We want to add a six-axis painting robot to our catalogue, for small coating shops that spray furniture, housings and machine parts in a solvent booth. Today they spray by hand, breathe the stuff and get uneven coats. Plan on 300 a year. It should cost us no more than €24,000 to build, without the control cabinet. That cabinet exists already and gives three-phase 400 V, 24 V and clean compressed air.

The gun with its fittings weighs 5 kg, with its centre of mass up to 100 mm beyond the tool flange. I need 2.3 m of reach from the turning axis to the flange, 270 degrees of turn, and a gun that can be aimed 80 degrees off the arm's line in any direction. The three big axes should reach 110 deg/s and the two wrist bends 360 deg/s. Position should repeat within 2 mm either way at full reach. Users change between two colours and set the gun's air from the cabinet, with the valves on the robot itself. The booth is zone 1, and overspray settles on everything, so I don't want cables hanging along the arms. With the drives stopped, someone beside the arm must be able to free any axis. Keep the robot under 550 kg, because many customers have only a light forklift.

It bolts to our standard floor plate, four M20 anchors at 556 by 444 mm, and takes guns on an ISO 9409-1-40-4-M6 flange. We're a gear and machine shop, so use that. Two limits: our boring head stops at 100 mm, and I have about €60,000 for tooling across the whole robot.

# The design

**What the gun asks of the arm**

Reach is the expensive number. I take a 1,000 mm lower arm and an upper arm whose first wrist axis lies 1,372 mm ahead of the elbow and 156 mm above it. The flange is 145 mm further on. Everything hung on that length is paid for at the shoulder, so the main question is what may travel with the arm.

The obvious layout puts the third motor and its reducer at the elbow. The motor's windings, magnets, brake and resolver weigh 5.2 kg and its last gear wheel 7.4 kg. With the arm leaning 55 degrees forward, those two alone add 12.6 × 9.81 × 0.819 = 101 N m to axis 2. I keep the drive in the shoulder instead. A 175 mm crank and a link behind the lower arm turn the upper arm, and the four pieces form a parallelogram. The price is a restricted elbow: the controller keeps the angle between crank and lower arm within 30 to 150 degrees.

**One drive, three times**

With this layout I estimate 831 N m to hold axis 2 at the 72.5 degrees of lean that the shoulder has room for, still to be tested. A 7 N m, 2,400 rpm servo with 94% gear efficiency then needs a ratio of at least 831 / (7 × 0.94) = 126. For 110 deg/s the ratio may be 130 at most. Three spur stages, 19:84, 19:83 and 17:112, give 127, so 835 N m rated and 113 deg/s. That would leave only 4 N m, so the controller ends the lean at 55 degrees, forward and back alike: 831 × 0.819 / 0.954 = 713 N m. A spring balancer would buy margin without giving up lean, but it adds a moving assembly in the overspray and more cost. I leave it out.

Bought cycloidal reducers would be shorter and have less play. The cost aim decides against them. We cut gears ourselves, and the same motor and train on all three axes gives 900 sets a year. At axis 2's 1,800 N m peak the last mesh carries 1,800 / 0.14 = 12.9 kN, about 530 MPa at the pinion's root. That asks for case-hardened 16MnCr5. The flanks must be ground after hardening, or the play I count on is lost.

Each of axes 2 and 3 has a gear case beside the arm. Its 42CrMo4 output shaft is hollow, 40 mm inside, and runs in two 90 × 140 taper roller bearings. One shaft carries the lower arm, the other the crank. The arm's second cheek runs on a 120 × 150 ball bearing round the crank's shaft, so the arm is held on both sides. Eight M12 bolts clamp each hub: 8 × 65 kN × 0.12 × 33 mm = 2,060 N m by friction, against 1,800. Preload 13% short would use that up, and torque tightening can scatter more, so they must be tightened by angle and the joint tested. Axis 1 turns the train inside out. Its last wheel is fixed to a post in the base, and motor and pinions travel round it with the shoulder, on a 210 × 380 crossed roller ring.

**Castings and the 100 mm boring head**

Die-casting tools for pieces this size would swallow the tooling money, and weldments would need stress relief and long machining. I sand-cast the big pieces, with about 1 degree of draft and 3 mm of stock on milled faces. Base, turntable, deck and crank are ductile iron. Boxes, gear cases, lids and both arms are A356 aluminium, since iron would weigh about 2.6 times as much and the mass limit would go.

Many bearing and seal seats exceed our boring head: 110, 140, 150 and 380 mm. They are finished by circular milling and gauged, and each gear case has its joint and bearing seats cut in one clamping. The lower arm is a hollow box with 8 mm walls. A laser-cut side plate closes its hand opening. The link is a 50 × 45 × 3 steel tube with welded eyes. Its worst force is 1,000 / (0.175 × sin 30°) = 11.4 kN, which is 22 MPa in the tube.

**A wrist without motors in it**

Three wrist motors with gearheads weigh 7.8 kg. At the wrist they would load the elbow with 7.8 × 9.81 × 1.38 = 106 N m and put live parts next to the gun. I put them in the rear housing, their flanges at most 300 mm ahead of the elbow, and bring their motion forward through three nested tubes of 35, 25 and 16 mm. Push rods would be cheaper for the bends but can't carry the roll. Bevel gears take the motion round the two bends, and the last stages gear it down at the wrist, so the tubes carry little. Bevels need cutting machines of their own, so a gear maker supplies them lapped in sets.

Axis 4 has to hold 5 × 9.81 × 0.245 = 12 N m for the gun, about 1.4 for the wrist itself and an estimated 6 to bend the rubber sleeve. That makes 19.4 against 20 N m rated. Fork, knuckle and head are milled from 7075. Nylon half shells over the gears give the moulded fluoroelastomer sleeve something smooth to slide on.

**Living in solvent vapour**

Flameproof housings on six motors would be heavy, above all on the arm. The cabinet already has clean air, so I purge. One air path runs through the rooms that hold motors and boards: the wrist drives, the three main motors and both shoulder boxes. Buttons, connectors and valves outside it are bought explosion-protected. The purged rooms hold 18 litres, and 12 l/min for 10 minutes changes the air 6.7 times. Flow and pressure switches sit at the outlet, so an open cover or a kinked tube on that path keeps the power off. The user waits ten minutes at each start. Tapered arm and wrist hold nothing electric and, but for the gear room at the arm's rear end, lie beyond the seals on the tubes.

The harness rises through the base's hollow post, passes through the axis 2 output shaft, climbs inside the lower arm and makes a slack loop at the elbow. Regulators, the two-colour valve and a shuttle valve for the gun's trigger sit on a box on the lower arm's side, with a pilot block inside it. The first colour's solenoid valve sits just below. Besides the harness where it crosses the lower arm's two forks, only these, their short air tubes and the user's own hoses are outside on the arms.

**Putting it together and getting back in**

The base gets its bearing ring, then the turntable and the axis 1 gears, and the deck closes them with both shoulder boxes already on it. The left gear case, lower arm with crank, link and right gear case follow. The upper arm is built on the bench with its motors and wrist, and hung at the elbow. Cables, tubes and oil go in before the covers. Two panels and two domed covers reopen the shoulder. Gauge-pin holes set the zeros of axes 1 to 5, and a mark sets axis 6.

**Check against the brief**

- Volume: to be tested. Patterns, bar work and laser cutting suit 300 a year, but machine hours aren't planned yet.
- Cost: not costed. The shared drive, our own gears and sand castings serve it. Quotes and machine hours must be held against €24,000 before release.
- Tooling: not costed. It is mainly 16 casting patterns and one rubber mould, to be quoted against €60,000.
- Boring head: to be tested. Larger seats are circular-milled, and a trial cut must show that this keeps to IT7, 0.04 mm on the 140 mm seats.
- Payload: to be tested. With 5 kg I estimate 713 of 835 N m on axis 2 and 19.4 of 20 N m on axis 4, the thinnest margin here. The 122 N m left on axis 2 are for what the weighing or a bigger motor 5 may add. At 72.5 degrees the 4 N m left would carry only 4 / (9.81 × 0.954) = 0.4 kg more on the upper arm.
- Reach: met. With the lower arm at 55 degrees and the upper arm level it is 80 + 819 + 1,517 = 2,416 mm.
- Turn: met, 300 degrees. Aim: met, 88 degrees at each bend.
- Main axis speed: met, 113 deg/s.
- Wrist speed: met for each bend alone, missed for both together. Gearheads of 28:1 and 15:1 give 375 and 373 deg/s at the motors' rated 2,980 rpm, where 32:1 and 16:1 would stop at 328 and 350. The motors can still give 24 and 23 N m against the 20 rated. But motor 5 also has to follow axis 4, and both bends at 360 deg/s can ask 4,410 rpm of it; at its rated speed they reach only 243 deg/s together. A motor 5 rated for 4,410 rpm at the present 0.64 N m, about 295 W, has still to be found, and may be longer and dearer.
- Repeatability: to be tested. Gear play gives 1.1 mm either way at full reach. Weight takes it up on axes 2 and 3, except near balance, but not on axis 1. The wrist's play and the arm's flex have still to be added up, and have 0.9 mm left.
- Zone 1: to be tested and certified.
- Colours: met. The cabinet switches both. Fed from the first colour alone, the gun's trigger line would get no air with the second, so the shuttle valve passes on the pilot air of whichever is open. How quickly the trigger opens and shuts through the second colour's smaller pilot valve, which has no quick exhaust like the first colour's, is to be tested. The block has no valve for rinsing solvent, so how the old colour is cleared must be settled with the buyer.
- Gun air: met, with a proportional valve each for atomising and fan air. Cables: met inside the arms, but open at the lower arm's two forks, where the harness needs a cover against overspray. The user's own hoses to the gun still run outside; whether they may is a question for the buyer.
- Freeing an axis: six buttons open the brakes, about 190 mm beside the arm. Met while 24 V and purge are on; missed in a power cut or when the purge fails, because nothing in the robot may stay live without purge. Once freed, axes 2 and 3 sink under their weight. The motors' shorted windings slow them to under 10 degrees a second, but with anyone below, a prop or hoist must carry the arm first; the prop has yet to be designed. Before the first robot ships, the cabinet must get a battery that holds the brakes' 24 V and the purge switches without a break, and an air tank that keeps the purge flowing. For a failed purge it needs a locked switch that feeds the brakes only once the booth is measured free of vapour, which costs a rescuer time. Still to be worked out: how long battery and tank must last, at 3.6 A for all six brakes and 12 l/min of air, and whether the existing cabinet may be changed and has the room.
- Mass: estimated at 460 kg, to be weighed.
- Supply, floor plate and tool flange: met, with 400 V and 24 V, anchors at 556 × 444 mm and four M6 on a 40 mm circle, but the cabinet must also time the purge, hold the safety barriers for the valves' circuits and take the battery, air tank and locked switch for freeing an axis.

Four changes named in this list aren't in the model yet: the faster motor 5, the additions to the cabinet, the harness cover and the arm's prop.

Two pieces are meant to be replaced: the sleeve, which wears, and the axis 1 stop pin, which bends if hit at full speed.

design.py (build123d, millimetres) builds the pieces and their assembly, and ends with product, the parts list, where each made piece names the folder of its shop programs. Its other words: bodies: what moves as one, the first standing still; joins: how the copies of a body hold; joints: a tree, each at 0 in the pose drawn; flexible: thin and springy; loops: pins that close a linkage; couples: gears, screws, belts and cables; cables: drawn only; order: each copy with the way it comes from, and how far; show: about six seconds of the product at work; stands: false if it is held, hung or bolted down; mounted: what a wall, door or bench holds; slings: cloth or cord fast to two bodies; bends: pressed aside as the other moves; yearly: how many are made in a year; spec: the ratings, loads, sizes and flows of such a product; drives: what moves each axis; tools: tool points with their payload; tolerances: datums, sizes and fits that matter, by piece. Part 1 of 6:

FILE: design.py
"""Six-axis painting robot with a parallel link: 5 kg payload, 1000 mm lower arm, geared wrist under a sleeve."""
import math
from collections import defaultdict
from contextlib import contextmanager
from functools import cache
from typing import NamedTuple

from build123d import *


X, Y, Z = Vector(1, 0, 0), Vector(0, 1, 0), Vector(0, 0, 1)


class Holes(NamedTuple):
    """Like holes: their mouths, the way into the metal, and how they are made.
    drill, ream, thread: through; tap, dowel: blind; bore: H7 with a lead-in; sink: flat floor; csk: 90 degree countersink."""
    at: list
    way: Vector
    d: float
    depth: float
    kind: str = "drill"
    fine: float = 0

    @property
    def pitch(self):
        return self.fine or COARSE[self.d]


class Turned(NamedTuple):
    """A round piece along z: where it starts, then (diameter, up to z) for each step outside and inside."""
    start: float
    outer: list
    inner: list = []


class Spur(NamedTuple):
    module: float
    teeth: int
    z0: float
    z1: float

    @property
    def tip(self):
        return self.module * (self.teeth + 2)

    @property
    def backlash(self):
        return self.module * BACKLASH


class Bevel(NamedTuple):
    """A pair of straight bevel gears at a right angle. The pinion's profile is shifted out by so many modules, the wheel's in."""
    module: float
    pinion: int
    wheel: int
    width: float
    shift: float = 0

    @property
    def ratio(self):
        return self.wheel / self.pinion


class Keyseat(NamedTuple):
    """A DIN 6885 key: its length, and its middle along the shaft."""
    length: float
    z: float


class Slot(NamedTuple):
    """A keyslot through the wall of a tube: the side that it opens to, the end where it starts, its way from there along z, and its length."""
    side: Vector
    z: float
    inward: int
    length: float


class Guard(NamedTuple):
    """A gear guard of the wrist: the ears that it lies on, the floor between them, half its slot, where its feet begin, and its screws from the middle."""
    ear: tuple
    floor: float
    slot: float
    foot: float
    screw: float


class End(NamedTuple):
    """An end of the shoulder: its side, its face, its top, the line of its bolts and the top of the posts in its box."""
    side: int
    x: float
    top: float
    bolts: float
    posts: float


def polar(r, angle, about=(0, 0)):
    return about[0] + r * math.cos(math.radians(angle)), about[1] + r * math.sin(math.radians(angle))


def ring(r, count, start=0, about=(0, 0)):
    return [polar(r, start + 360 * k / count, about) for k in range(count)]


def four(a, b, about=(0, 0)):
    return [(about[0] + i * a, about[1] + j * b) for i, j in ((1, -1), (1, 1), (-1, 1), (-1, -1))]


def on_x(points, x):
    return [(x, a, b) for a, b in points]


def on_y(points, y):
    return [(a, y, b) for a, b in points]


def on_z(points, z):
    return [(a, b, z) for a, b in points]


def halfway(a, b):
    return (a[0] + b[0]) / 2, (a[1] + b[1]) / 2


def centres(a, b):
    return a.module * (a.teeth + b.teeth) / 2


def corners(points):
    """An outline is a list of circles (x, y, r), anticlockwise, r negative in a hollow corner. This one has the given rounded corners."""
    circles = []
    for before, (x, y, r), after in zip(points[-1:] + points[:-1], points, points[1:] + points[:1]):
        a, b = (Vector(p[0] - x, p[1] - y).normalized() for p in (before, after))
        middle = Vector(x, y) + (a + b) * (r / abs(a.cross(b).Z))
        circles.append((middle.X, middle.Y, math.copysign(r, b.cross(a).Z)))
    return circles


def oblong(x0, x1, y0, y1, r):
    return corners([(x1, y0, r), (x1, y1, r), (x0, y1, r), (x0, y0, r)])


def grown(outline, by):
    return [(x, y, r + by) for x, y, r in outline]


# ---------------------------------------------------------------- shop standards
COARSE = {3: 0.5, 4: 0.7, 5: 0.8, 6: 1, 8: 1.25, 10: 1.5, 12: 1.75}
CAP_HEAD = {3: 5.5, 4: 7, 5: 8.5, 6: 10, 8: 13, 10: 16, 12: 18}  # ISO 4762
BUTTON_HEAD = {5: (9.5, 2.75), 6: (10.5, 3.3), 10: (17.5, 5.5)}  # ISO 7380
SUNK_HEAD = 2.24  # ISO 10642, times the thread
G_QUARTER, G_EIGHTH = (13.157, 1.337), (9.728, 0.907)  # G1/4 and G1/8 pipe threads
STOCK, DRAFT, LEAD_IN = 3, 1, 0.5
SEAT, PRESS, SLIP, N7 = 0.01, 0.04, 0.03, -0.03  # ground bearing seat, shrink fit, pilot or bonded hub, bore of a pressed outer ring
BACKLASH, LAPPED, PRESSURE_ANGLE = 0.02, 0.01, 20  # off the teeth: of each spur gear, in modules, and of each bevel gear
CORD, CORD_GROOVE = 3, (4, 2.1)  # square sponge cord round each purged room, squeezed by 30%; width and depth of its groove
GAUGE_D, WRIST_GAUGE_D = 8, 4  # a gauge pin passes the reamed holes of two links when their axis stands at zero
O = [(0, 0)]

# ---------------------------------------------------------------- skeleton and pose
SHOULDER_AHEAD, SHOULDER_UP = 80, 600
LOWER_ARM, CRANK = 1000, 175
WRIST_AHEAD, WRIST_UP, KNUCKLE = 1372, 156, 87
SLEW, LEAN, RISE = 10, 20, 7
SLEW_LIMIT, LEAN_LIMIT, RISE_LIMITS, BEND_LIMIT, ROLL_LIMIT = 150, 55, (-50, 45), 88, 270
GAP = 125  # from the middle plane to each gear case
DECK_UP = 275
DECK_T, TUB_FLOOR, TUB_FOOT = 30, (121, 133), 155  # turntable and deck, in the coordinates of the axis 1 train
SLEW_GAP = 6  # between the raw faces of the turntable and the base's connector housing
REAR, FRONT = ENDS = End(1, 319, 550, 280, 260), End(-1, 290, 515, 258, 249)
LEFT, RIGHT = 1, -1  # the way to the rear along the x of a gear case

# ---------------------------------------------------------------- spur train of axes 1, 2 and 3, 127 to 1; z runs from the motor's face
MOTOR_PINION, FAST_WHEEL = Spur(1.5, 19, 31, 51), Spur(1.5, 84, 33, 49)
FAST_PINION, SLOW_WHEEL = Spur(2, 19, 83, 107), Spur(2, 83, 85, 105)
SLOW_PINION, BULL_WHEEL = Spur(2.5, 17, 48, 85), Spur(2.5, 112, 50, 82)
FAST_ANGLE = 320
SLOW_AT = polar(centres(SLOW_PINION, BULL_WHEEL), 270)
FAST_AT = polar(centres(FAST_PINION, SLOW_WHEEL), FAST_ANGLE, SLOW_AT)
MOTOR_AT = polar(centres(MOTOR_PINION, FAST_WHEEL), 0, FAST_AT)
SHAFTS_AT = [SLOW_AT, FAST_AT]
GEAR_ROOM = [(0, 0, 148), (*SLOW_AT, 92), (*FAST_AT, 68), (*MOTOR_AT, 24)]
GEAR_WALL, JOINT_Z = 24, 108
B6205, B6204, B61824, B6808, B6807 = (25, 52, 15), (20, 47, 14), (120, 150, 16), (40, 52, 7), (35, 47, 7)
NJ205 = B6205  # cylindrical rollers on the slow shafts: static 27 kN, against 8.9 kN at the peak of axis 2
B32018 = (90, 140, 32, 24)
# The elbow's taper roller bearing, as sold
T32008_BORE = 40  # bore
T32008_OD = 68  # outside diameter
T32008_T = 19  # width in all, back to back
T32008_B = 19  # width of the inner ring
T32008_CW = 14.5  # width of the outer ring
T32008_RI = 1  # inner ring: corner radius at the back, smallest
T32008_RO = 1.0  # outer ring: corner radius at the back, smallest
T32008_ROLLER = 6.6  # roller diameter, middle
T32008_N = 22  # rollers
T32008_ANGLE = 13.856  # outer raceway from the axis
T32008_LEAN = 12.358  # roller axis from the shaft's axis
T32008_APEX = -114.304  # height where the cones meet
T32008_S = 126.157  # from there to the roller's middle
NEAR_BEARING_Z, FAR_BEARING_Z, NEAR_TAPER_Z, FAR_TAPER_Z = 15, 110, 16, 140
TAPER_SEAT, SHIM, END_FLOAT = B32018[1] + N7, 1, 0.4  # the cups go into the warmed castings; the shims are stacked to the measured gap, and set the preload
CAGE_ROOM, ELBOW_CAGE_ROOM = (126, 6), 61  # the cage of a taper bearing stands out behind its cup: bore and depth inside the abutment
OUTPUT_SEAL, MOTOR_SEAL, SLEW_SEAL, ELBOW_SEAL, TOOL_SEAL = (90, 110, 8), (20, 35, 7), (280, 310, 15), (50, 68, 8), (35, 47, 7)
HUB_BORE, KEY_W, KEY_H, KEY_SUNK, KEYWAY_TO = 30, 8, 7, 4, 18.3
SLOW_KEY, FAST_KEY = Keyseat(16, 96), Keyseat(16, 39.5)
SHAFT_END, SHAFT_TAIL, WEB_Z = -10, 155, (62, 76)
OUTPUT_SHAFT = Turned(SHAFT_END, [(90 - SLIP, -5), (90 + PRESS, 48), (104, 50), (146, WEB_Z[0]), (104 - SLIP, JOINT_Z), (90 + PRESS, SHAFT_TAIL)], [(40, SHAFT_TAIL)])
TIE_BOLTS, WHEEL_BOLTS, HUB_DOWEL_R = ring(33, 8, 22.5), ring(62.5, 8), 37
TIE_SEAT = SHAFT_TAIL - 15  # the heads lie sunk in the shaft, under the flange of the cable sleeve
OUTPUT_SHAFT_HOLES = [Holes(on_z(TIE_BOLTS, SHAFT_TAIL), -Z, 19, SHAFT_TAIL - TIE_SEAT, "sink"), Holes(on_z(TIE_BOLTS, TIE_SEAT), -Z, 13, 77), Holes(on_z(TIE_BOLTS, SHAFT_END), Z, 13, 77),
                      Holes(on_z(WHEEL_BOLTS, WEB_Z[0]), -Z, 10, 12, "thread"), Holes([(HUB_DOWEL_R, 0, SHAFT_END)], Z, 8, 12, "dowel")]
BULL_BLANK = Turned(BULL_WHEEL.z0, [(BULL_WHEEL.tip, BULL_WHEEL.z1)], [(245, WEB_Z[0]), (104, WEB_Z[1]), (245, BULL_WHEEL.z1)])
BULL_HOLES = [Holes(on_z(WHEEL_BOLTS, WEB_Z[1]), -Z, 11, 14), Holes(on_z(ring(98, 8, 22.5), WEB_Z[1]), -Z, 25, 14)]
SLOW_SHAFT = Turned(NEAR_BEARING_Z, [(25 + SEAT, 30), (32, SLOW_PINION.z0), (SLOW_PINION.tip, SLOW_PINION.z1), (HUB_BORE + PRESS, FAR_BEARING_Z), (25 + SEAT, 125)])
FAST_SHAFT = Turned(NEAR_BEARING_Z, [(25 + SEAT, 30), (HUB_BORE + PRESS, FAST_WHEEL.z1), (32.5, FAST_PINION.z0), (FAST_PINION.tip, FAST_PINION.z1), (31, FAR_BEARING_Z), (25 + SEAT, 125)])
SLOW_BLANK = Turned(SLOW_WHEEL.z0, [(SLOW_WHEEL.tip, SLOW_WHEEL.z1)], [(HUB_BORE, SLOW_WHEEL.z1)])
FAST_BLANK = Turned(FAST_WHEEL.z0, [(FAST_WHEEL.tip, FAST_WHEEL.z1)], [(HUB_BORE, FAST_WHEEL.z1)])
PINION_BLANK = Turned(MOTOR_PINION.z0, [(MOTOR_PINION.tip, MOTOR_PINION.z1)], [(16, MOTOR_PINION.z1)])
SLOW_WHEEL_HOLES = [Holes(on_z(ring(52, 8, 22.5), SLOW_WHEEL.z1), -Z, 25, 20)]
FAST_WHEEL_HOLES = [Holes(on_z(ring(40, 6, 30), FAST_WHEEL.z1), -Z, 25, 16)]


def on_wall(circle, angle):
    x, y, r = GEAR_ROOM[circle]
    return polar(r + GEAR_WALL / 2, angle, (x, y))


LID_BOLTS = [on_wall(*p) for p in ((0, 8), (0, 56), (0, 104), (0, 152), (0, 200), (1, 200), (1, 243), (2, 285), (3, 8))]
LID_BOLTS += [halfway(on_wall(0, 200), on_wall(1, 200)), halfway(on_wall(0, 8), on_wall(3, 8))]
LID_DOWELS = [on_wall(0, 128), on_wall(2, 255)]
MOTOR_PCD, MOTOR_SPIGOT = 130, 110  # IEC 60072 flange FF130
MOTOR_BOLTS = ring(MOTOR_PCD / 2, 4, 45, MOTOR_AT)
O_RING, O_RING_Z = (45, 2.5), (3.5, 5.5)  # squeezed by 20% under the motor's spigot
MOTOR_SEAT = [Holes(on_z([MOTOR_AT], 0), Z, 40, 31, "sink"), Holes(on_z([MOTOR_AT], 0), Z, MOTOR_SPIGOT, 4, "bore"), Holes(on_z([MOTOR_AT], 4), Z, O_RING[0] + 2 * O_RING[1], O_RING_Z[1] - 4, "sink"),
              Holes(on_z(MOTOR_BOLTS, 0), Z, 8, 16, "tap")]
SHAFT_SEATS = [(SLOW_AT, NJ205[1] + N7), (FAST_AT, B6205[1])]
NEAR_SEATS = [Holes(on_z(SHAFTS_AT, 30), -Z, 44, 17, "sink"), *(Holes([(*at, 30)], -Z, d, 15, "bore") for at, d in SHAFT_SEATS)]
FAR_SEATS = [Holes(on_z(SHAFTS_AT, JOINT_Z), Z, 44, 19, "sink"), *(Holes([(*at, JOINT_Z)], Z, d, 17 + END_FLOAT, "bore") for at, d in SHAFT_SEATS)]

# ---------------------------------------------------------------- main servo motor; z runs from its flange to its tail
MOTOR_D, STACK_D, STACK_Z, END_TURNS, ROTOR_D = 116, 100, (28, 98), 7, 58.8
SHIELD_Z, CAP_Z, BRAKE_D, BRAKE_TOP, RESOLVER_Z = (112, 126), 176, 88, 164, (172, 192)
WAVE_WASHER, REAR_BEARING_Z = (46.6, 39.2, 0.6, 2.2), (108, 122)  # outside, inside, sheet, fitted height; free it is 3.9 high
MOTOR_HOUSING = Turned(-O_RING_Z[0], [(MOTOR_SPIGOT - 3 * SLIP, 0), (146, 12), (MOTOR_D, SHIELD_Z[0])], [(35, 5), (47, 20), (95, STACK_Z[0]), (STACK_D + 0.05, SHIELD_Z[0])])
CAP_FOOT = SHIELD_Z[1] - 4  # the shield centres the cap, and with it the resolver
MOTOR_SHIELD = Turned(106, [(STACK_D, SHIELD_Z[0]), (MOTOR_D, CAP_FOOT), (STACK_D - SLIP, SHIELD_Z[1])], [(47, REAR_BEARING_Z[1] + WAVE_WASHER[3]), (36, SHIELD_Z[1])])
MOTOR_CAP = Turned(CAP_FOOT, [(MOTOR_D, CAP_Z), (62, 198)], [(STACK_D, 170), (52, RESOLVER_Z[1]), (44, 195), (0, 198)])
MOTOR_SHAFT = Turned(-MOTOR_PINION.z1, [(16 + PRESS, -MOTOR_PINION.z0), (20 + SEAT, 19), (26, 23), (34, STACK_Z[0]), (30 - SLIP, STACK_Z[1] + 2), (26, REAR_BEARING_Z[0]),
                                        (20 + SEAT, 126.2), (18 + PRESS, RESOLVER_Z[0]), (12 - SLIP, RESOLVER_Z[1])])
CAP_BOLTS, BRAKE_BOLTS, SHIELD_WAY_R = ring(54, 4), ring(38, 3, 90), 46  # leads and purge air pass between brake and cap, and through the shield
MOTOR_SOCKETS = [polar(42, 150), polar(42, 30), polar(45, 300), polar(42, 240)]  # power, signal, purge air in and out
MOTOR_HOUSING_HOLES = [Holes(on_z(ring(MOTOR_PCD / 2, 4, 45), 0), Z, 9, 12), Holes(on_z(CAP_BOLTS, SHIELD_Z[0]), -Z, 4, 13, "tap")]
MOTOR_SHIELD_HOLES = [Holes(on_z(CAP_BOLTS, CAP_FOOT), -Z, 4.5, 10), Holes(on_z(BRAKE_BOLTS, SHIELD_Z[1]), -Z, 5, 10, "tap"),
                      Holes(on_z([polar(SHIELD_WAY_R, angle) for angle in (150, 300)], SHIELD_Z[1]), -Z, 6, 20)]
MOTOR_CAP_HOLES = [Holes(on_z(CAP_BOLTS, CAP_Z), -Z, 4.5, 26), Holes(on_z(CAP_BOLTS, CAP_FOOT), Z, 4.5, 30), Holes(on_z(MOTOR_SOCKETS[:2], CAP_Z), -Z, 12, 6, "thread", 1),
                   Holes(on_z(MOTOR_SOCKETS[2:], CAP_Z), -Z, G_EIGHTH[0], 6, "thread", G_EIGHTH[1])]

# ---------------------------------------------------------------- base
BASE_H, FOOT_H, BASE_WALL, RACE_Z = 125, 25, 14, 80
BASE_FOOT = corners([(324, -256, 55), (324, 256, 55), (0, 308, 400), (-324, 256, 55), (-324, -256, 55), (0, -308, 400)])
BASE_BODY = corners([(316, -168, 20), (316, 168, 20), (45, 286, 60), (-45, 286, 60), (-316, 168, 20), (-316, -168, 20), (-45, -286, 60), (45, -286, 60)])
INLET_Y, INLET_H = 321, DECK_UP - TUB_FLOOR[1] - SLEW_GAP
BASE_INLET = oblong(84, 236, 130, INLET_Y + 4, 20)
ANCHORS = four(278, 222)  # for M20 floor anchors
RACE = (210, 380, 40)  # crossed roller ring
RACE_OUTER_BOLTS, RACE_INNER_BOLTS = ring(175, 16), ring(120, 16, 11.25)
SEAT_D, SEAT_Z, SEAT_T, SEAT_SCREWS, SEAT_GAUGE_R = 530, RACE_Z + RACE[2] + 0.5, 16, ring(240, 8, 22.5), 185
SEAT_PILOT = SEAT_D - 0.3  # the seal bears 0.5 of offset
SEAL_LEAD_IN, SEAL_LEAD_ANGLE = 1.5, 30  # on the slewing seal's bore and track
# The ring's seat and the post's pilot are cut to H7 in one clamping. With the turntable's ground spigot and the wheel's hub they leave the last mesh 0.05 off; it bears 0.14.
POST_Z, RACE_SEAT, BOWL_Z = DECK_UP - BULL_WHEEL.z0 - BULL_WHEEL.z1, RACE[1] + 2 * SEAT, RACE_Z - 23
# The stop of axis 1 stands 2 degrees beyond its range. Its buffer takes a slow overrun; at full speed the soft pin's neck bends
# until the outstretched arm stands, and the pin is replaced
STOP_AT, STOP_BOSS_Z, STOP_BUFFER = (78, 0), 108, (35, 24, 30)
STOP_PIN = Turned(-40, [(25 + 2 * SEAT, 0), (STOP_BUFFER[1], STOP_BUFFER[2] + 1)])
STOP_LUG, STOP_LUG_Z = oblong(-104, -62, -19, 19, 3), 161
RUN_ANGLE, P_CLIP = 65, (35, 41, 15, 30)  # the harness under the base, and its clip: inside, outside, width, screw from the middle
CLIP_SCREW = polar(P_CLIP[3], RUN_ANGLE - 90, polar(120, RUN_ANGLE))
POST_FOOT = POST_Z + SHAFT_END
INLET_POWER, INLET_SIGNAL, INLET_AIR = [(130, 32), (190, 32)], [(124, 78), (196, 78)], [(160, 90), (160, 62)]
GREASE_PORT = (0, 283, RACE_Z + RACE[2] / 2)  # through a rib to the groove round the slewing ring
LEVELLING_SCREWS, BASE_EARTH, DECK_EARTH = four(302, 192), (144, 285, BASE_H - BASE_WALL - 1), (-110, 0, 0)
INLET_THREAD, BOND_SCREW = (218, 222, INLET_H), (292, 140, BASE_H + STOCK)  # for the floor cables' guard, and for the booth's bonding strap
BASE_FIRST_HOLES = [Holes(on_z(ANCHORS, FOOT_H), -Z, 22, FOOT_H + STOCK), Holes(on_z(LEVELLING_SCREWS, FOOT_H), -Z, 8, FOOT_H + STOCK, "thread"),
                    Holes(on_z(SEAT_SCREWS, SEAT_Z + STOCK), -Z, 8, SEAT_Z + STOCK - BASE_H + BASE_WALL, "thread")]
BASE_HOLES = [
    Holes(on_z(O, BASE_H + STOCK), -Z, SEAT_D, BASE_H + STOCK - SEAT_Z, "bore"), Holes(on_z(O, SEAT_Z), -Z, RACE_SEAT, SEAT_Z - RACE_Z, "bore"),
    Holes(on_z(O, POST_FOOT + 3), -Z, 40, 84, "sink"), Holes(on_z(O, POST_FOOT + 3), -Z, 90, 3, "bore"), Holes(on_z(TIE_BOLTS, POST_FOOT), -Z, 12, 38, "tap"),
    Holes(on_z(RACE_OUTER_BOLTS, RACE_Z), -Z, 12, 23, "thread"), Holes([BASE_EARTH], Z, 6, 12, "tap"), Holes([(HUB_DOWEL_R, 0, POST_FOOT)], -Z, 8, 12, "dowel"),
    Holes(on_z([STOP_AT], STOP_BOSS_Z), -Z, 25, -STOP_PIN.start, "bore"), Holes(on_z([CLIP_SCREW], BOWL_Z), Z, 6, 11, "tap"),
    Holes(on_y(INLET_POWER, INLET_Y + 4), -Y, 46, 4, "sink"), Holes(on_y(INLET_POWER, INLET_Y), -Y, 25, 11, "thread", 1.5),
    Holes(on_y(INLET_SIGNAL, INLET_Y + 4), -Y, 38, 4, "sink"), Holes(on_y(INLET_SIGNAL, INLET_Y), -Y, 20, 12, "thread", 1.5),
    Holes(on_y(INLET_AIR, INLET_Y + 4), -Y, 25, 4, "sink"), Holes(on_y(INLET_AIR, INLET_Y), -Y, G_QUARTER[0], 12, "thread", G_QUARTER[1]),
    Holes([INLET_THREAD], -Z, 10, 14, "tap"), Holes([BOND_SCREW], -Z, 5, BASE_WALL + STOCK, "thread"),
    Holes([Vector(GREASE_PORT) + Y * 2], -Y, 18, 2, "sink"), Holes([GREASE_PORT], -Y, 9, 94), Holes([GREASE_PORT], -Y, 10, 8, "tap", 1)]

# ---------------------------------------------------------------- shoulder
TUB_LUGS, DECK_LUGS = [polar(183, 35), polar(183, 145), polar(127, 205, SLOW_AT), polar(59, 30, MOTOR_AT)], four(35, 114, (-245, 0)) + [(x, 187) for x in (-120, 130)] + [(-140, -187)]
TUB_LUG_HOLES, DECK_LUG_HOLES = [Holes(on_z(TUB_LUGS, TUB_FLOOR[1]), -Z, 6.6, 12)], [Holes(on_z(DECK_LUGS, DECK_T / 2 + 6), -Z, 6.6, 12)]  # clamping lugs
TUB_GATE_X = -170.4
# The slewing ring's bolts pass through the floor of the oil room. Each pulls with 65 kN on a hardened washer, 260 MPa on the iron; an O-ring under the washer seals its shank.
RACE_WASHER, RACE_WASHER_Z, BOLT_RING, BOLT_RING_SEAT = (24, 13, 0, 3), TUB_FLOOR[0] + 2, (12, 2.5), (16, 3.2)
TUB_DRAIN = [Holes([(TUB_GATE_X, 0, TUB_FLOOR[0] - 8)], X, 12, 25, "thread", 1.5)]
TUB_SPIGOT, TUB_SPIGOT_END = RACE[0] - 2 * SEAT, TUB_FOOT + 8
DECK_BOLTS = [on_wall(0, 26), *LID_BOLTS[1:-1], (180, -137)]  # clear of the rear box
TUB_HOLES = FAR_SEATS + [
    Holes(on_z(O, TUB_FLOOR[1]), -Z, OUTPUT_SEAL[1], 13, "bore"), Holes(on_z(RACE_INNER_BOLTS, TUB_FOOT), -Z, 13.5, 34),
    Holes(on_z(RACE_INNER_BOLTS, TUB_FLOOR[0]), Z, RACE_WASHER[0] + 1, RACE_WASHER_Z - TUB_FLOOR[0], "sink"), Holes(on_z(RACE_INNER_BOLTS, RACE_WASHER_Z), Z, *BOLT_RING_SEAT, "sink"),
    Holes(on_z(DECK_BOLTS, DECK_T), Z, 8, 16, "tap"), Holes(on_z(LID_DOWELS, DECK_T), Z, 8, 12, "dowel"), Holes([(0, SEAT_GAUGE_R, TUB_FLOOR[1])], -Z, GAUGE_D, 12, "ream")]
DECK_X, DECK_HALF = (-FRONT.x - SHOULDER_AHEAD, REAR.x - SHOULDER_AHEAD), 176
DECK_BULGE = [(*SLOW_AT, 114), (*FAST_AT, 90), (*MOTOR_AT, 72), (MOTOR_AT[0], -120, 72)]
DECK_WINDOW = oblong(-305, -185, -125, 125, 25)
BOX_BOLT_Y, BOX_DOWEL_Y = (-95, 0, 95), (-65, 65)
DECK_BOX_BOLTS, DECK_BOX_DOWELS = ([(end.side * end.bolts - SHOULDER_AHEAD, y) for end in ENDS for y in row] for row in (BOX_BOLT_Y, BOX_DOWEL_Y))
DECK_PLUG, DECK_PANEL_Y, DECK_PANEL_Z = [(-20, 110)], (-140, 140), 17
DECK_HOLES = MOTOR_SEAT + NEAR_SEATS + [
    Holes(on_z(O, 0), Z, OUTPUT_SEAL[1], DECK_T + 0.5, "bore"), Holes(on_z(DECK_BOLTS, 0), Z, 15, 13, "sink"), Holes(on_z(DECK_BOLTS, DECK_T), -Z, 9, 17), Holes(on_z(DECK_BOX_DOWELS, 0), Z, 8, 12, "dowel"),
    Holes(on_z(LID_DOWELS, DECK_T), -Z, 8, 13, "dowel"), Holes(on_z(DECK_BOX_BOLTS, DECK_T), -Z, 20, 13, "sink"), Holes(on_z(DECK_BOX_BOLTS, 0), Z, 13.5, 17),
    Holes(on_z(DECK_PLUG, DECK_T), -Z, 20, 16, "sink"), Holes(on_z(DECK_PLUG, 0), Z, 12, 14, "thread", 1.5), Holes([DECK_EARTH], Z, 6, 12, "tap"),
    *(Holes([(x, y, DECK_PANEL_Z) for y in DECK_PANEL_Y], way, 5, 13, "tap") for x, way in zip(DECK_X, (X, -X)))]
CASE_R, CASE_BACK, CASE_RIM, CASE_FOOT, CASE_CORNER = 218, 12, 53, -323, 30
CASE_OUTLINE = [(0, 0, CASE_R), (-237, -14, -18),
                *((end.side * (end.x + STOCK - CASE_CORNER), y, CASE_CORNER) for end, y in ((FRONT, -108), (FRONT, CASE_FOOT + CASE_CORNER), (REAR, CASE_FOOT + CASE_CORNER), (REAR, -73))), (237, 20, -18)]
CASE_BOLT_Y, CASE_DOWEL_Y = (-285, -165, -118), -250
TOP_POST, FRONT_POST, REAR_POST, POST_SEAT, POST_LENGTH = (0, 186), (-220, -209), (250, -208), 30, 60
CARRIER_BOLTS, HARNESS_HOLE, HARNESS_D, BUNDLE_AT = ring(88, 6), (-189, -97), 70, (-183, -88)  # the arm's bundle passes the hole off its middle
PANEL_SIDE_Y, PANEL_ROWS = 152, {(REAR, LEFT): (530, 452, 335), (REAR, RIGHT): (530,), (FRONT, LEFT): (490, 335), (FRONT, RIGHT): (490, 335)}
EYE_Z, EYE_THREAD = 20, 16  # the eye lifts the right gear case; the whole robot is lifted in slings
MOTOR_RELIEF = oblong(-294, -178, -340, -296, 4)  # room for the flange of the axis 1 motor
CASE_HOLES = MOTOR_SEAT + NEAR_SEATS + [
    Holes(on_z(O, 44), -Z, TAPER_SEAT, 44 - NEAR_TAPER_Z, "bore"), Holes(on_z(O, NEAR_TAPER_Z), -Z, *CAGE_ROOM, "sink"),
    Holes(on_z(O, NEAR_TAPER_Z - CAGE_ROOM[1]), -Z, OUTPUT_SEAL[1], 10.5, "bore"),
    Holes(on_z(LID_BOLTS, JOINT_Z), -Z, 8, 21, "tap"), Holes(on_z(LID_DOWELS, JOINT_Z), -Z, 8, 12, "dowel")]
LID_TOP, LID_PLUGS = 120, [polar(120, 60), polar(GEAR_ROOM[2][2] - 6, 270, FAST_AT)]  # the breather, and the drain at the oil room's lowest point
# The brake release buttons look out of the right cover, 190 mm beside the arms: whoever presses one stands clear of all that it lets go
BUTTON_X, BUTTON_TOP, BUTTON_PITCH, BUTTON_THREAD, BUTTON_L, BUTTON_PLATE_T = 138, -122, 26, (16, 1), 26, 5
RELEASE_BUTTONS = [(BUTTON_X, BUTTON_TOP - BUTTON_PITCH * k) for k in range(6)]
BUTTON_POSTS, CLIP_POST, LID_POST_Z = [(BUTTON_X, RELEASE_BUTTONS[-1][1] - 20), (BUTTON_X, BUTTON_TOP + 20)], (-100, BUNDLE_AT[1] - P_CLIP[3]), SHAFT_TAIL - 0.5
LID_POSTS, BUTTON_Z = BUTTON_POSTS + [CLIP_POST], LID_POST_Z + BUTTON_PLATE_T
LID_HOLES = FAR_SEATS + [
    Holes(on_z(O, JOINT_Z), Z, TAPER_SEAT, FAR_TAPER_Z + SHIM - JOINT_Z, "bore"), Holes(on_z(O, FAR_TAPER_Z + SHIM), Z, CAGE_ROOM[0], CAGE_ROOM[1] - SHIM, "sink"),
    Holes(on_z(O, FAR_TAPER_Z + CAGE_ROOM[1]), Z, OUTPUT_SEAL[1], 10.5, "bore"), Holes(on_z(LID_POSTS, LID_POST_Z + 1.5), -Z, 20, 1.5, "sink"),
    Holes(on_z([CLIP_POST], LID_POST_Z), -Z, 6, 11, "tap"), Holes(on_z(BUTTON_POSTS, LID_POST_Z), -Z, 5, 12, "tap"),
    Holes(on_z(LID_BOLTS, LID_TOP + 1), -Z, 15, 1, "sink"), Holes(on_z(LID_BOLTS, JOINT_Z), Z, 9, 13), Holes(on_z(LID_DOWELS, JOINT_Z), Z, 8, 13, "ream"),
    Holes(on_z(LID_PLUGS, LID_TOP + 1), -Z, 20, 1, "sink"), Holes(on_z(LID_PLUGS, JOINT_Z), Z, 12, 13, "thread", 1.5)]
# The carrier's pilot sits in the bore of the output seal, which is cut in one clamping with the taper bearing's seat
CARRIER = Turned(-43, [(B61824[0] + 2 * SEAT, -27), (128, -12), (200, 0), (OUTPUT_SEAL[1] - SLIP, 1.8)], [(104, 1.8)])
CARRIER_HOLES = [Holes(on_z(CARRIER_BOLTS, 0), -Z, 9, 12)]
ARM_GAUGE_R = 90  # right gear case to upright lower arm, and lower arm to level crank
BOX_X, BOX_FLOOR, PORT_D, NOTCH_HALF, NOTCH_Z = 235, 10, 30, 34, 526
# The controller ends the lean of axis 2 at 55 degrees, for the motor's sake. Beyond that the lower arm meets two pads in the rear box at 73 degrees, and two buffers on the front box at 75.5
STOP_PAD, PAD_SUNK, PADS_AT = (54, 40, 28), 11, [(268, side * 90) for side in (1, -1)]
PAD_NOSE, PAD_BEVEL = 21, 17  # the pad's height at its front, and the bevel from there that the arm's back lands flat on
PAD_OUTLINE = oblong(-STOP_PAD[0] / 2, STOP_PAD[0] / 2, -STOP_PAD[1] / 2, STOP_PAD[1] / 2, 5)
PAD_POCKETS = [[(x + a, y + b, r + 0.3) for a, b, r in PAD_OUTLINE] for x, y in PADS_AT]
BUFFER_D, BUFFER_STUD, BUFFER_H, BUFFER_SUNK, BUFFERS_AT = 40, 12, 30, 2, [(262, side * 70) for side in (1, -1)]
# The top deck closes the shoulder from the rear box to the arm's foot. The crank dips through its middle, and each cheek of the arm into a trough between ribs.
TOP_DECK_X, TOP_DECK_HALF, TOP_DECK_T, TOP_DECK_FOOT, TOP_DECK_FLANGE = 122, GAP - 1, 5, 490, 9
CRANK_WAY = (218, -74, 32)  # its rear end and its two sides
TOP_DECK = corners([(BOX_X + STOCK, -TOP_DECK_HALF, 2), (BOX_X + STOCK, TOP_DECK_HALF, 2), (TOP_DECK_X, TOP_DECK_HALF, 4), (TOP_DECK_X, CRANK_WAY[2], 2), (CRANK_WAY[0], CRANK_WAY[2], 8),
                    (CRANK_WAY[0], CRANK_WAY[1], 8), (TOP_DECK_X, CRANK_WAY[1], 2), (TOP_DECK_X, -TOP_DECK_HALF, 4)])
TROUGH_Y, TROUGH_END, TROUGH_SLOPE, TROUGH_T = (68, 108), BOX_X + 2, 16, 4
TOP_DECK_SCREWS, TOP_DECK_DOWELS = [(side * 113, 500) for side in (1, -1)], [(side * 52, 528) for side in (1, -1)]
TOP_DECK_SEAT, TOP_DECK_SEAT_Y, TOP_DECK_SEAT_TOP = BOX_X - 6, 100, 510  # milled flat under the screws' heads
TOP_DECK_HOLES = [Holes(on_x(points, BOX_X), -X, d, TOP_DECK_FLANGE + 1) for points, d in ((TOP_DECK_SCREWS, 7), (TOP_DECK_DOWELS, 8.4))]
BOARD_T, BOARD_W = 1.6, 170
MEASURING_BOARD, BRAKE_BOARD = (385, 90), (472, 60)  # height of its middle, and its own height
BOARD_HOLES = {board: four(BOARD_W / 2 - 5, board[1] / 2 - 5) for board in (MEASURING_BOARD, BRAKE_BOARD)}
MOTOR_PLUGS = {axis: (-60 + 24 * k, -33) for k, axis in enumerate((4, 5, 6, 1, 3, 2))}
FEED_PLUG, BRAKE_PLUGS, BUTTON_PLUG = (66, 22), [(40, 34), (-14, -18)], (58, -18)
BOX_BOARDS, BOX_PORTS = {REAR: [MEASURING_BOARD, BRAKE_BOARD], FRONT: [MEASURING_BOARD]}, {REAR: [(86, 318), (20, 318)], FRONT: [(86, 318)]}
BOX_PANEL_SCREWS = {REAR: [(-51, 532), (51, 532)], FRONT: [(-51, 505), (51, 505)]}
PANEL_T, PANEL_FOOT, PANEL_TOP, PANEL_HALF = 5, 238, REAR.top + 3, 178
REAR_PANEL = corners([(300, PANEL_FOOT, 5), (300, 495, 60), (280, PANEL_TOP, 24), (38, PANEL_TOP, 3), (30, NOTCH_Z, 4), (-30, NOTCH_Z, 4), (-38, PANEL_TOP, 3), (-PANEL_HALF, PANEL_TOP, 5), (-PANEL_HALF, PANEL_FOOT, 5)])
FRONT_PANEL = oblong(-PANEL_HALF, PANEL_HALF, PANEL_FOOT, FRONT.top, 5)
WING_SCREWS = [(250, 532), (278, 452), (278, 335)]
PANEL_SCREWS = {end: BOX_PANEL_SCREWS[end] + [(-end.side * hand * PANEL_SIDE_Y, z) for hand in (LEFT, RIGHT) for z in PANEL_ROWS[end, hand]]
                + [(y, DECK_UP - DECK_PANEL_Z) for y in DECK_PANEL_Y] + WING_SCREWS * (end == REAR) for end in ENDS}

# ---------------------------------------------------------------- domed covers, in the coordinates of their gear cases
COVER_Z, COVER_WALL, COVER_EDGE, COVER_FOOT = CASE_RIM + 1, 5, 8, -364
DOME = [(223, COVER_Z), (202, 116), (120, 179), (110, 203)]  # radius, z: drum, cone, boss
DOME_CUT = -90
# A wing: its plan as x, z, and five corners of the two facets on its top.
FRONT_WING = [(FRONT.x + PANEL_T, COVER_Z), (264, 112), (226, 150), (90, 188)], [(221, -24, COVER_Z), (295, -86, COVER_Z), (199, -24, 116), (226, -66, 150), (114, -80, 183)]
REAR_WING = [(REAR.x + 3, COVER_Z), (308, 126), (276, 155), (90, 188)], [(223, 8, COVER_Z), (REAR.x, -47, COVER_Z), (201, -4, 116), (276, -61, 155), (114, -80, 183)]
# The wing over the axis 1 motor slopes away from the dome, has wider rounds, and a third facet on its corner.
MOTOR_WING = ([(REAR.x + STOCK + 1, COVER_Z), (REAR.x + 1.5, 182), (284, 200), (90, 202)], [(REAR.x, -45, COVER_Z), (300, -37, 190), (223, 8, COVER_Z), (300, -37, 190), (114, -48, 190)],
              18, [(REAR.x, -45, 156), (REAR.x, -108, 183), (270, -37, 186)])
TRUNK = [(-104, -78, 10), (-104, -405, 10), (-64, -405, 10), (0, -438, 90), (64, -405, 10), (104, -405, 10), (104, -78, 10)]
TRUNK_Z, TRUNK_BEVEL = (181, 215), 20
TRUNK_PAD, TRUNK_PAD_H = [(-62, -354, 10), (-62, -401, 10), (0, -433, 86), (62, -401, 10), (62, -354, 10)], 2.5
COVER_SEAT = POST_SEAT + POST_LENGTH
COVER_SCREW_Z = COVER_SEAT + 10

# ---------------------------------------------------------------- lower arm: x to the rear, z from shoulder to elbow
ARM_OUTLINE = [(0, 0, 112), (66, 790, 40), (0, LOWER_ARM, 44), (-95, 765, 40)]
ARM_HALF, ARM_WALL, ARM_EDGE, ARM_SEAT, EAR_R, EAR_Y, FORK_Z = 100, 8, 6, 103, 48, (61, 103), 790
FOOT_HALF, FOOT_Z, CHANNEL_HALF, CHANNEL_X = 75, 215, 32, 42
HUB_Y, ARM_BEARING_SEAT = GAP + SHAFT_END, B61824[1] + 2 * SEAT  # 150 H7: the ring floats along the axis
ARM_CABLE_X, ARM_CABLE_D, ARM_EARTH, ARM_GATE_X = -60, 44, (-60, 640), -134
SIDE_PLATE = corners([(80, 283, 6), (80, 743, 6), (-123, 743, 6), (-108, 228, 6), (-45, 276, 120)])
ARM_WINDOW = corners([(52, 312, 20), (52, 715, 20), (-95, 715, 20), (-84, 312, 20)])
SIDE_PLATE_SCREWS = [(67, z) for z in (296, 392, 492, 592, 692, 731)] + [(-22, 731), (-22, 292)] + [(-97 - 2.8 * k, 256 + 95 * k) for k in range(6)]
PROCESS_AT, PROCESS_HALF, PROCESS_DEPTH = (-12, 678), (110, 80), 78
PROCESS_BOLTS = four(98, 68)
SOLENOID_AT, SOLENOID_SCREWS, SOLENOID_FEEDS = (12, 555), [(-18, 0), (18, 0)], [(0, -7), (0, 7)]
# Ports as mouth and way out, in the solenoid valve's coordinates. It carries the distributor on its front side, and exhausts into the arm.
SOLENOID_SIZE, PORT_Z, PORT_DEPTH = (27, 18, 50), 34, 8
SOLENOID_PORTS = {"outlet": ((-9, -18, PORT_Z), -Y), "exhaust": ((9, -18, PORT_Z), -Y), "side": ((-27, -10, PORT_Z), -X)}
DISTRIBUTOR, DISTRIBUTOR_Z = oblong(-69, -33, -38, -2, 4), (22, 48)
DISTRIBUTOR_PORTS = {"inlet": ((-43, -38, PORT_Z), -Y), "vent": ((-60, -38, PORT_Z), -Y), "colour": ((-54, -2, PORT_Z), Y), "trigger": ((-59, -17, 48), Z), "gauge": ((-42, -22, 48), Z)}
EXHAUST_AT, ELBOW_RISE, ELBOW_REACH, THROTTLE_L = (52, -73), 14, 19, 50
PILOT_BLOCK_AT, PILOT_BLOCK_SCREWS, PILOT_BLOCK_H = (-60, 8), [(0, -38), (0, 38)], (6, 32)  # inside the process box
CAP_SCREWS, CHEEK_SCREWS = ring(40.5, 2, 35), [(PROCESS_AT[0] + side * 80, 775) for side in (1, -1)]  # the cheek screws close the threads for a hose bracket
# The link nears the arm whether the elbow opens or closes, and meets these buffers at 28 and 152 degrees, far from dead centre
LINK_BUFFERS, LINK_BUFFER_X, LINK_BUFFER_H = [(0, 310), (0, 690)], CHANNEL_X + 1, 15
ARM_HOLES = [
    Holes(on_y(O, HUB_Y + 3), -Y, 40, 45, "sink"), Holes(on_y(O, HUB_Y + 3), -Y, 90, 3, "bore"), Holes(on_y(TIE_BOLTS, HUB_Y), -Y, 12, HUB_Y - FOOT_HALF, "thread"),
    Holes(on_y(O, -ARM_HALF), Y, ARM_BEARING_SEAT, 19, "bore"), Holes(on_y(O, 19 - ARM_HALF), Y, 140, 7, "sink"),
    *(Holes([(0, side * EAR_Y[1], LOWER_ARM)], -Y * side, T32008_OD, 45, "bore") for side in (1, -1)),
    *(Holes([(x, side * EAR_Y[1], LOWER_ARM + z) for x, z in CAP_SCREWS], -Y * side, 5, 15, "tap") for side in (1, -1)),
    Holes(on_y(SIDE_PLATE_SCREWS, ARM_SEAT), -Y, 5, 11, "thread"), Holes([(-HUB_DOWEL_R, HUB_Y, 0)], -Y, 8, 12, "dowel"),
    *(Holes([(ARM_GAUGE_R, side * ARM_HALF, 0)], -Y * side, GAUGE_D, ARM_HALF - FOOT_HALF, "ream") for side in (1, -1)),
    Holes(on_x(LINK_BUFFERS, LINK_BUFFER_X), -X, 8, BUFFER_STUD + 1, "thread"), Holes(on_y(CHEEK_SCREWS, -ARM_HALF), Y, 5, ARM_WALL + 6, "thread"),
    Holes([(PROCESS_AT[0] + PILOT_BLOCK_AT[0] + x, -ARM_SEAT, PROCESS_AT[1] + PILOT_BLOCK_AT[1] + z) for x, z in PILOT_BLOCK_SCREWS], Y, 5, 11, "thread"),
    Holes([(PROCESS_AT[0] + x, -ARM_SEAT, PROCESS_AT[1] + z) for x, z in PROCESS_BOLTS] + on_y([ARM_EARTH], -ARM_SEAT), Y, 6, 11, "thread"),
    Holes([(SOLENOID_AT[0] + x, -ARM_SEAT, SOLENOID_AT[1] + z) for x, z in SOLENOID_SCREWS], Y, 5, 11, "thread"),
    Holes([(SOLENOID_AT[0] + EXHAUST_AT[0], -ARM_HALF, SOLENOID_AT[1] + EXHAUST_AT[1])], Y, G_EIGHTH[0], ARM_WALL, "thread", G_EIGHTH[1]),
    Holes(on_y([PROCESS_AT], -ARM_SEAT), Y, 24, 11), Holes([(SOLENOID_AT[0] + x, -ARM_SEAT, SOLENOID_AT[1] + z) for x, z in SOLENOID_FEEDS], Y, 8, 11)]
ELBOW_CAP = Turned(SHIM - 14, [(T32008_OD - SLIP, 0), (92, 8)], [(ELBOW_CAGE_ROOM, 0), (0, 8)])
ELBOW_CAP_HOLES = [Holes(on_z(CAP_SCREWS, 8), -Z, 9, 4, "sink"), Holes(on_z(CAP_SCREWS, 8), -Z, 5.5, 8)]
ELBOW_SHAFT = Turned(-92, [(40 + SEAT, -57), (40 + 0.07, 57), (40 + SEAT, 92)], [(30, 92)])  # a tube that goes chilled into the warmed keel
KEEL_HALF = 58
ELBOW_SPACER = Turned(KEEL_HALF, [(ELBOW_SEAL[0], 70)], [(40.1, 70)])
CRANK_HUB_D, CRANK_WEB, CRANK_R = 100, (48, 85), (60, 30)  # z from the output shaft's end
CRANK_HOLES = [Holes(on_z(O, -3), Z, 40, 88.5, "sink"), Holes(on_z(O, -3), Z, 90, 3, "bore"), Holes(on_z(TIE_BOLTS, 0), Z, 12, 38, "tap"), Holes([(HUB_DOWEL_R, 0, 0)], Z, 8, 12, "dowel"),
               Holes([(CRANK, 0, CRANK_WEB[0])], Z, 44, 2, "sink"), Holes([(CRANK, 0, CRANK_WEB[1])], -Z, 25, 37, "ream"), Holes([(ARM_GAUGE_R, 0, CRANK_WEB[1])], -Z, GAUGE_D, 37, "ream")]
CRANK_PIN = Turned(-69, [(40, -65), (25 + 0.05, -30), (24, -8), (20 + SEAT, 7.8)])
CRANK_PIN_HOLES = [Holes(on_z(O, 7.8), -Z, 8, 21, "tap")]
LINK_SECTION, LINK_END = (50, 45, 3, 6), 115  # depth, width, wall, corner
LINK_EYE = [(0, 0, 26), (48, -45, -30), (80, -45, -30), (LINK_END + 12, -19, 6), (LINK_END + 12, 19, 6), (80, 45, -30), (48, 45, -30)]
EYE_T, GE20 = 24, (20, 35, 16, 12, 29)  # ISO 12240 spherical plain bearing: bore, outside, widths, ball
CIRCLIP_GROOVE = (37, 1.6)  # DIN 472, 35 x 1.5
LINK_EYE_HOLES = [Holes(on_z(O, EYE_T / 2), -Z, 32, EYE_T + 1, "sink"), Holes(on_z(O, EYE_T / 2), -Z, GE20[1], (EYE_T + GE20[3]) / 2, "bore")]
LINK_PIN, PIN_SCREW_Y, PIN_FLAT = Turned(-57, [(20 - SLIP, -8), (20 + SEAT, 8), (20 - SLIP, 57)]), 44, 7
LINK_PIN_HOLES = [Holes([(0, -10, z) for z in (-PIN_SCREW_Y, PIN_SCREW_Y)], Y, 14, 10 - PIN_FLAT, "sink"), Holes([(0, -PIN_FLAT, z) for z in (-PIN_SCREW_Y, PIN_SCREW_Y)], Y, 8.5, 17)]
SLOT_HALF, SLOT_X, SLOT_TOP = 27, 124, 19
EYE_ROOM_D, EYE_ROOM_X, EYE_ROOM_Z = 50, (CRANK - 24, CRANK + 24), (-8, 7)  # an undercut in the slot's roof clears the link's eye
LINK_SPACER = Turned(8, [(24, SLOT_HALF - 0.1)], [(20.1, SLOT_HALF - 0.1)])

# ---------------------------------------------------------------- process equipment: x and y on the arm's side, z outward
REGULATORS, REGULATOR_SCREWS = [(62, 24), (-6, 18)], [(-23, -26), (23, 26)]
BRACKET_SCREWS = [(-67, 0), (-67, -28)]
VALVE_AT, VALVE_TILT, VALVE_H, VALVE_GRIP = (-100, 26), 52, 41, 38
VALVE_HALF, VALVE_PILOT = (26, 22), (-30, -28, 25)
VALVE_SCREWS = [polar(side * 16, VALVE_TILT, VALVE_AT) for side in (1, -1)]
VALVE_BRACKET, BRACKET_T = corners([(-58, -40, 6), (-58, 50, 6), (-108, 50, 6), (-132, 18, 6), (-104, -6, 6), (-104, -118, 6), (-84, -118, 6), (-84, -60, 6)]), 8

PILOT_PORT, VALVE_PORT, HOSE_PORT, BOX_VENT, GUN_PORT = (16, 63), (4, -48), (-30, 34), (76, 62), (-94, -108)
VALVE_FEED = (-91, 19)  # the second colour's pilot tube reaches the valve from behind
# The shuttle valve gives the gun's trigger line the pilot air of either colour: the first comes from the distributor, the second through the box's wall
SHUTTLE_AT, SHUTTLE_H, SHUTTLE_SCREWS, SHUTTLE_FEED = (62, -44), 12, [(-12, 8), (12, 8)], (0, 3)
SHUTTLE_PORTS = [(-9, -15, 6), (9, -15, 6)]  # first colour in, trigger line out
PROCESS_BOX_HOLES = [
    Holes(on_z(PROCESS_BOLTS, 0), Z, 6.6, 20), Holes(on_z(PROCESS_BOLTS, PROCESS_DEPTH), -Z, 12, PROCESS_DEPTH - 20, "sink"),
    Holes(on_z([(x + a, y + b) for x, y in REGULATORS for a, b in REGULATOR_SCREWS] + BRACKET_SCREWS, PROCESS_DEPTH), -Z, 5, 8, "thread"), Holes(on_z(REGULATORS, PROCESS_DEPTH), -Z, 25, 8),
    Holes(on_z([PILOT_PORT, VALVE_PORT], PROCESS_DEPTH), -Z, G_EIGHTH[0], 8, "thread", G_EIGHTH[1]), Holes(on_z([VALVE_FEED], PROCESS_DEPTH), -Z, 10, 8),
    Holes([(SHUTTLE_AT[0] + x, SHUTTLE_AT[1] + y, PROCESS_DEPTH) for x, y in SHUTTLE_SCREWS], -Z, 5, 8, "thread"),
    Holes([(SHUTTLE_AT[0] + SHUTTLE_FEED[0], SHUTTLE_AT[1] + SHUTTLE_FEED[1], PROCESS_DEPTH)], -Z, 10, 8),
    Holes(on_y([BOX_VENT], PROCESS_HALF[1]), -Y, 6, 11),  # lets the pilot block's exhaust out
    Holes(on_y([HOSE_PORT], -PROCESS_HALF[1] - 3), Y, 18, 6, "sink"), Holes(on_y([HOSE_PORT], 3 - PROCESS_HALF[1]), Y, G_EIGHTH[0], 6, "thread", G_EIGHTH[1])]

# ---------------------------------------------------------------- upper arm: origin at the elbow, x to the rear; rows are x, half width, bottom, top, lower and upper corner
SEAM_X, COLLAR_X, COLLAR_R = -340, 56 - WRIST_AHEAD, 56
HOUSING_ROWS = [(SEAM_X - STOCK, 78, 63, 211, 12, 14), (-130, 96, 55, 221, 12, 14), (10, 96, 50, 227, 12, 14), (215, 89, 41, 220, 12, 14)]
HOUSING_WALL, TAIL = 7, [(202, -20), (209, 103), (176, 232)]  # the tail's two faces, as x, z
KEEL = [(-205, 62, 8), (0, 0, 42), (98, -88, -82), (212, -2, 8), (212, 56, 8)]
KEEL_POCKETS = [[(0, 0, -40), (54, 20, 10), (106, 20, 10), (106, 70, 10), (-142, 72, 8), (-142, 54, 8), (-56, 23, 8)], oblong(100, 188, 38, 80, 8)]
KEEL_EDGE, KEEL_LEAN_X, KEEL_TAIL = 4, (45, 225), [(30, -50), (84, 72)]  # behind the elbow its sides wind over to this line, as half width and z
SPIGOT, SPIGOT_X, PLATE_T, SPIGOT_LEAD_IN = oblong(-71, 71, 69.5, 203.5, 12), -310, 10, 1
# Three M8 screws, reached through the hand hole, draw spigot and motor plate against the bulkhead with 54 kN: the joint stays shut to 1500 N m
BULKHEAD_X, FOREARM_BOLTS, SEAM_GAP = (SPIGOT_X + PLATE_T, -284), [(-40, 181), (40, 181), (0, 78)], 0.2
BOLT_SEATS, BOLT_SEAT_D, WINDOW_MIDDLE = [(-24.5, 171.5), (24.5, 171.5), (0, 94)], 50, (0, 135)  # back-faced through the window
HAND_HOLE, REAR_COVER_HALF, REAR_COVER_T, REAR_COVER_LEGS = (50, 68, 190, 15, 15), 86, 4, (60, 118)
REAR_COVER_CORNER = 11
REAR_SCREW_Y, REAR_SCREW_RUN = 60, (45, 88)
TAIL_CORD = [oblong(-53.5, 53.5, -30, run, 18) for run in (40, 95)]  # on the lower and the upper face
SIDE_PLUG, SIDE_THREADS, KEEL_PORT_X, KEEL_PORT_D = (65, 103), [(-126, 122), (-126, 81)], -88, 44
HOUSING_HOLES = [
    Holes([(KEEL_PORT_X, 0, -16)], Z, KEEL_PORT_D, 54, "sink"),
    Holes(on_y(O, KEEL_HALF + 1), -Y, 40, 2 * KEEL_HALF + 3, "bore"), *(Holes(on_y(O, side * (KEEL_HALF + 1)), -Y * side, 54, 1, "sink") for side in (1, -1)),
    Holes([(CRANK, side * PIN_SCREW_Y, 9) for side in (1, -1)], Z, 8, 22, "tap"),
    Holes(on_x(FOREARM_BOLTS, BULKHEAD_X[0]), X, 9, BULKHEAD_X[1] - BULKHEAD_X[0]),
    *(Holes(on_y([SIDE_PLUG], side * 96), -Y * side, 22, 3, "sink") for side in (1, -1)), *(Holes(on_y([SIDE_PLUG], side * 93), -Y * side, 10, 7, "thread") for side in (1, -1)),
    *(Holes(on_y(SIDE_THREADS, side * 96), -Y * side, 6, HOUSING_WALL, "thread") for side in (1, -1))]
TAPER_ROWS = [(COLLAR_X - STOCK, 50, 70, 186, 14, 26), (-1240, 47, 75, 189, 12, 24), (-720, 60, 67, 199, 12, 20), (-385, 74, 66, 201, 12, 14), (SEAM_X, 77, 63, 208, 12, 14), (SPIGOT_X + STOCK, 77, 63, 208, 12, 14)]
NOSE_ROWS = [(COLLAR_X - STOCK, 51.5, 68.5, 188, 14, 26), (-1297, 51.5, 68.5, 188, 14, 26), (-1293, 48, 73, 184, 14, 26)]  # the flange behind the wrist
TAPER_WALL, GEAR_FLOOR_X, NECK_THREAD = 4.5, -342, (-1262, 126)
TAPER_GATE = (-810, 67.5)  # a low pad underneath, where the gate is milled off
COLLAR = [(COLLAR_R, COLLAR_X - STOCK), (COLLAR_R, -1290), (28, -1232)]

# ---------------------------------------------------------------- wrist drive; z runs rearward from axis 4 along the arm
GEAR_Z = WRIST_AHEAD + GEAR_FLOOR_X
DRIVE_PINION, DRIVE_WHEEL, GEARHEAD_RATIOS = Spur(1.5, 36, 0, 12), Spur(1.5, 46, 0, 12), {4: 28, 5: 15, 6: 9}
DRIVE_ANGLES = (240, 300)
DRIVES_AT = [polar(centres(DRIVE_PINION, DRIVE_WHEEL), a, (0, WRIST_UP)) for a in DRIVE_ANGLES] + [(0, WRIST_UP)]
DRIVE_ROOM = [(*DRIVES_AT[0], 30), (*FOREARM_BOLTS[2], -9), (*DRIVES_AT[1], 30), (*DRIVES_AT[2], 39)]
MOTOR_WINDOW = [(*DRIVES_AT[0], 31), (*FOREARM_BOLTS[2], -8), (*DRIVES_AT[1], 31), (*DRIVES_AT[2], 36)]
PLATE_DOWELS, PLATE_GRIP = [(-58, 168), (58, 168)], 3.5
TUBE_SPRING = (46.6, 42, 0.5, 2)  # a wave washer lets the outer tube's rear bearing float as the arm warms; free it is 3.5 high
PLATE_BOLTS, GEARHEAD_BOLTS, ROLL_SPACER_L = [(-61, 145), (61, 145), (-60, 80), (60, 80)], ring(26, 4, 45), 45
PLATE_AIR_IN, PLATE_AIR_OUT = (-37, 141.5), (37, 141.5)  # the purge air crosses the gear room, and goes back along the motors
TUBE_SEALS = {"Outer": (35, 42, 4), "Middle": (25, 32, 4), "Inner": (16, 22, 3)}  # one on each tube: here the purged room ends
ALL_GEARHEAD_BOLTS = [(y + a, z + b) for y, z in DRIVES_AT for a, b in GEARHEAD_BOLTS]
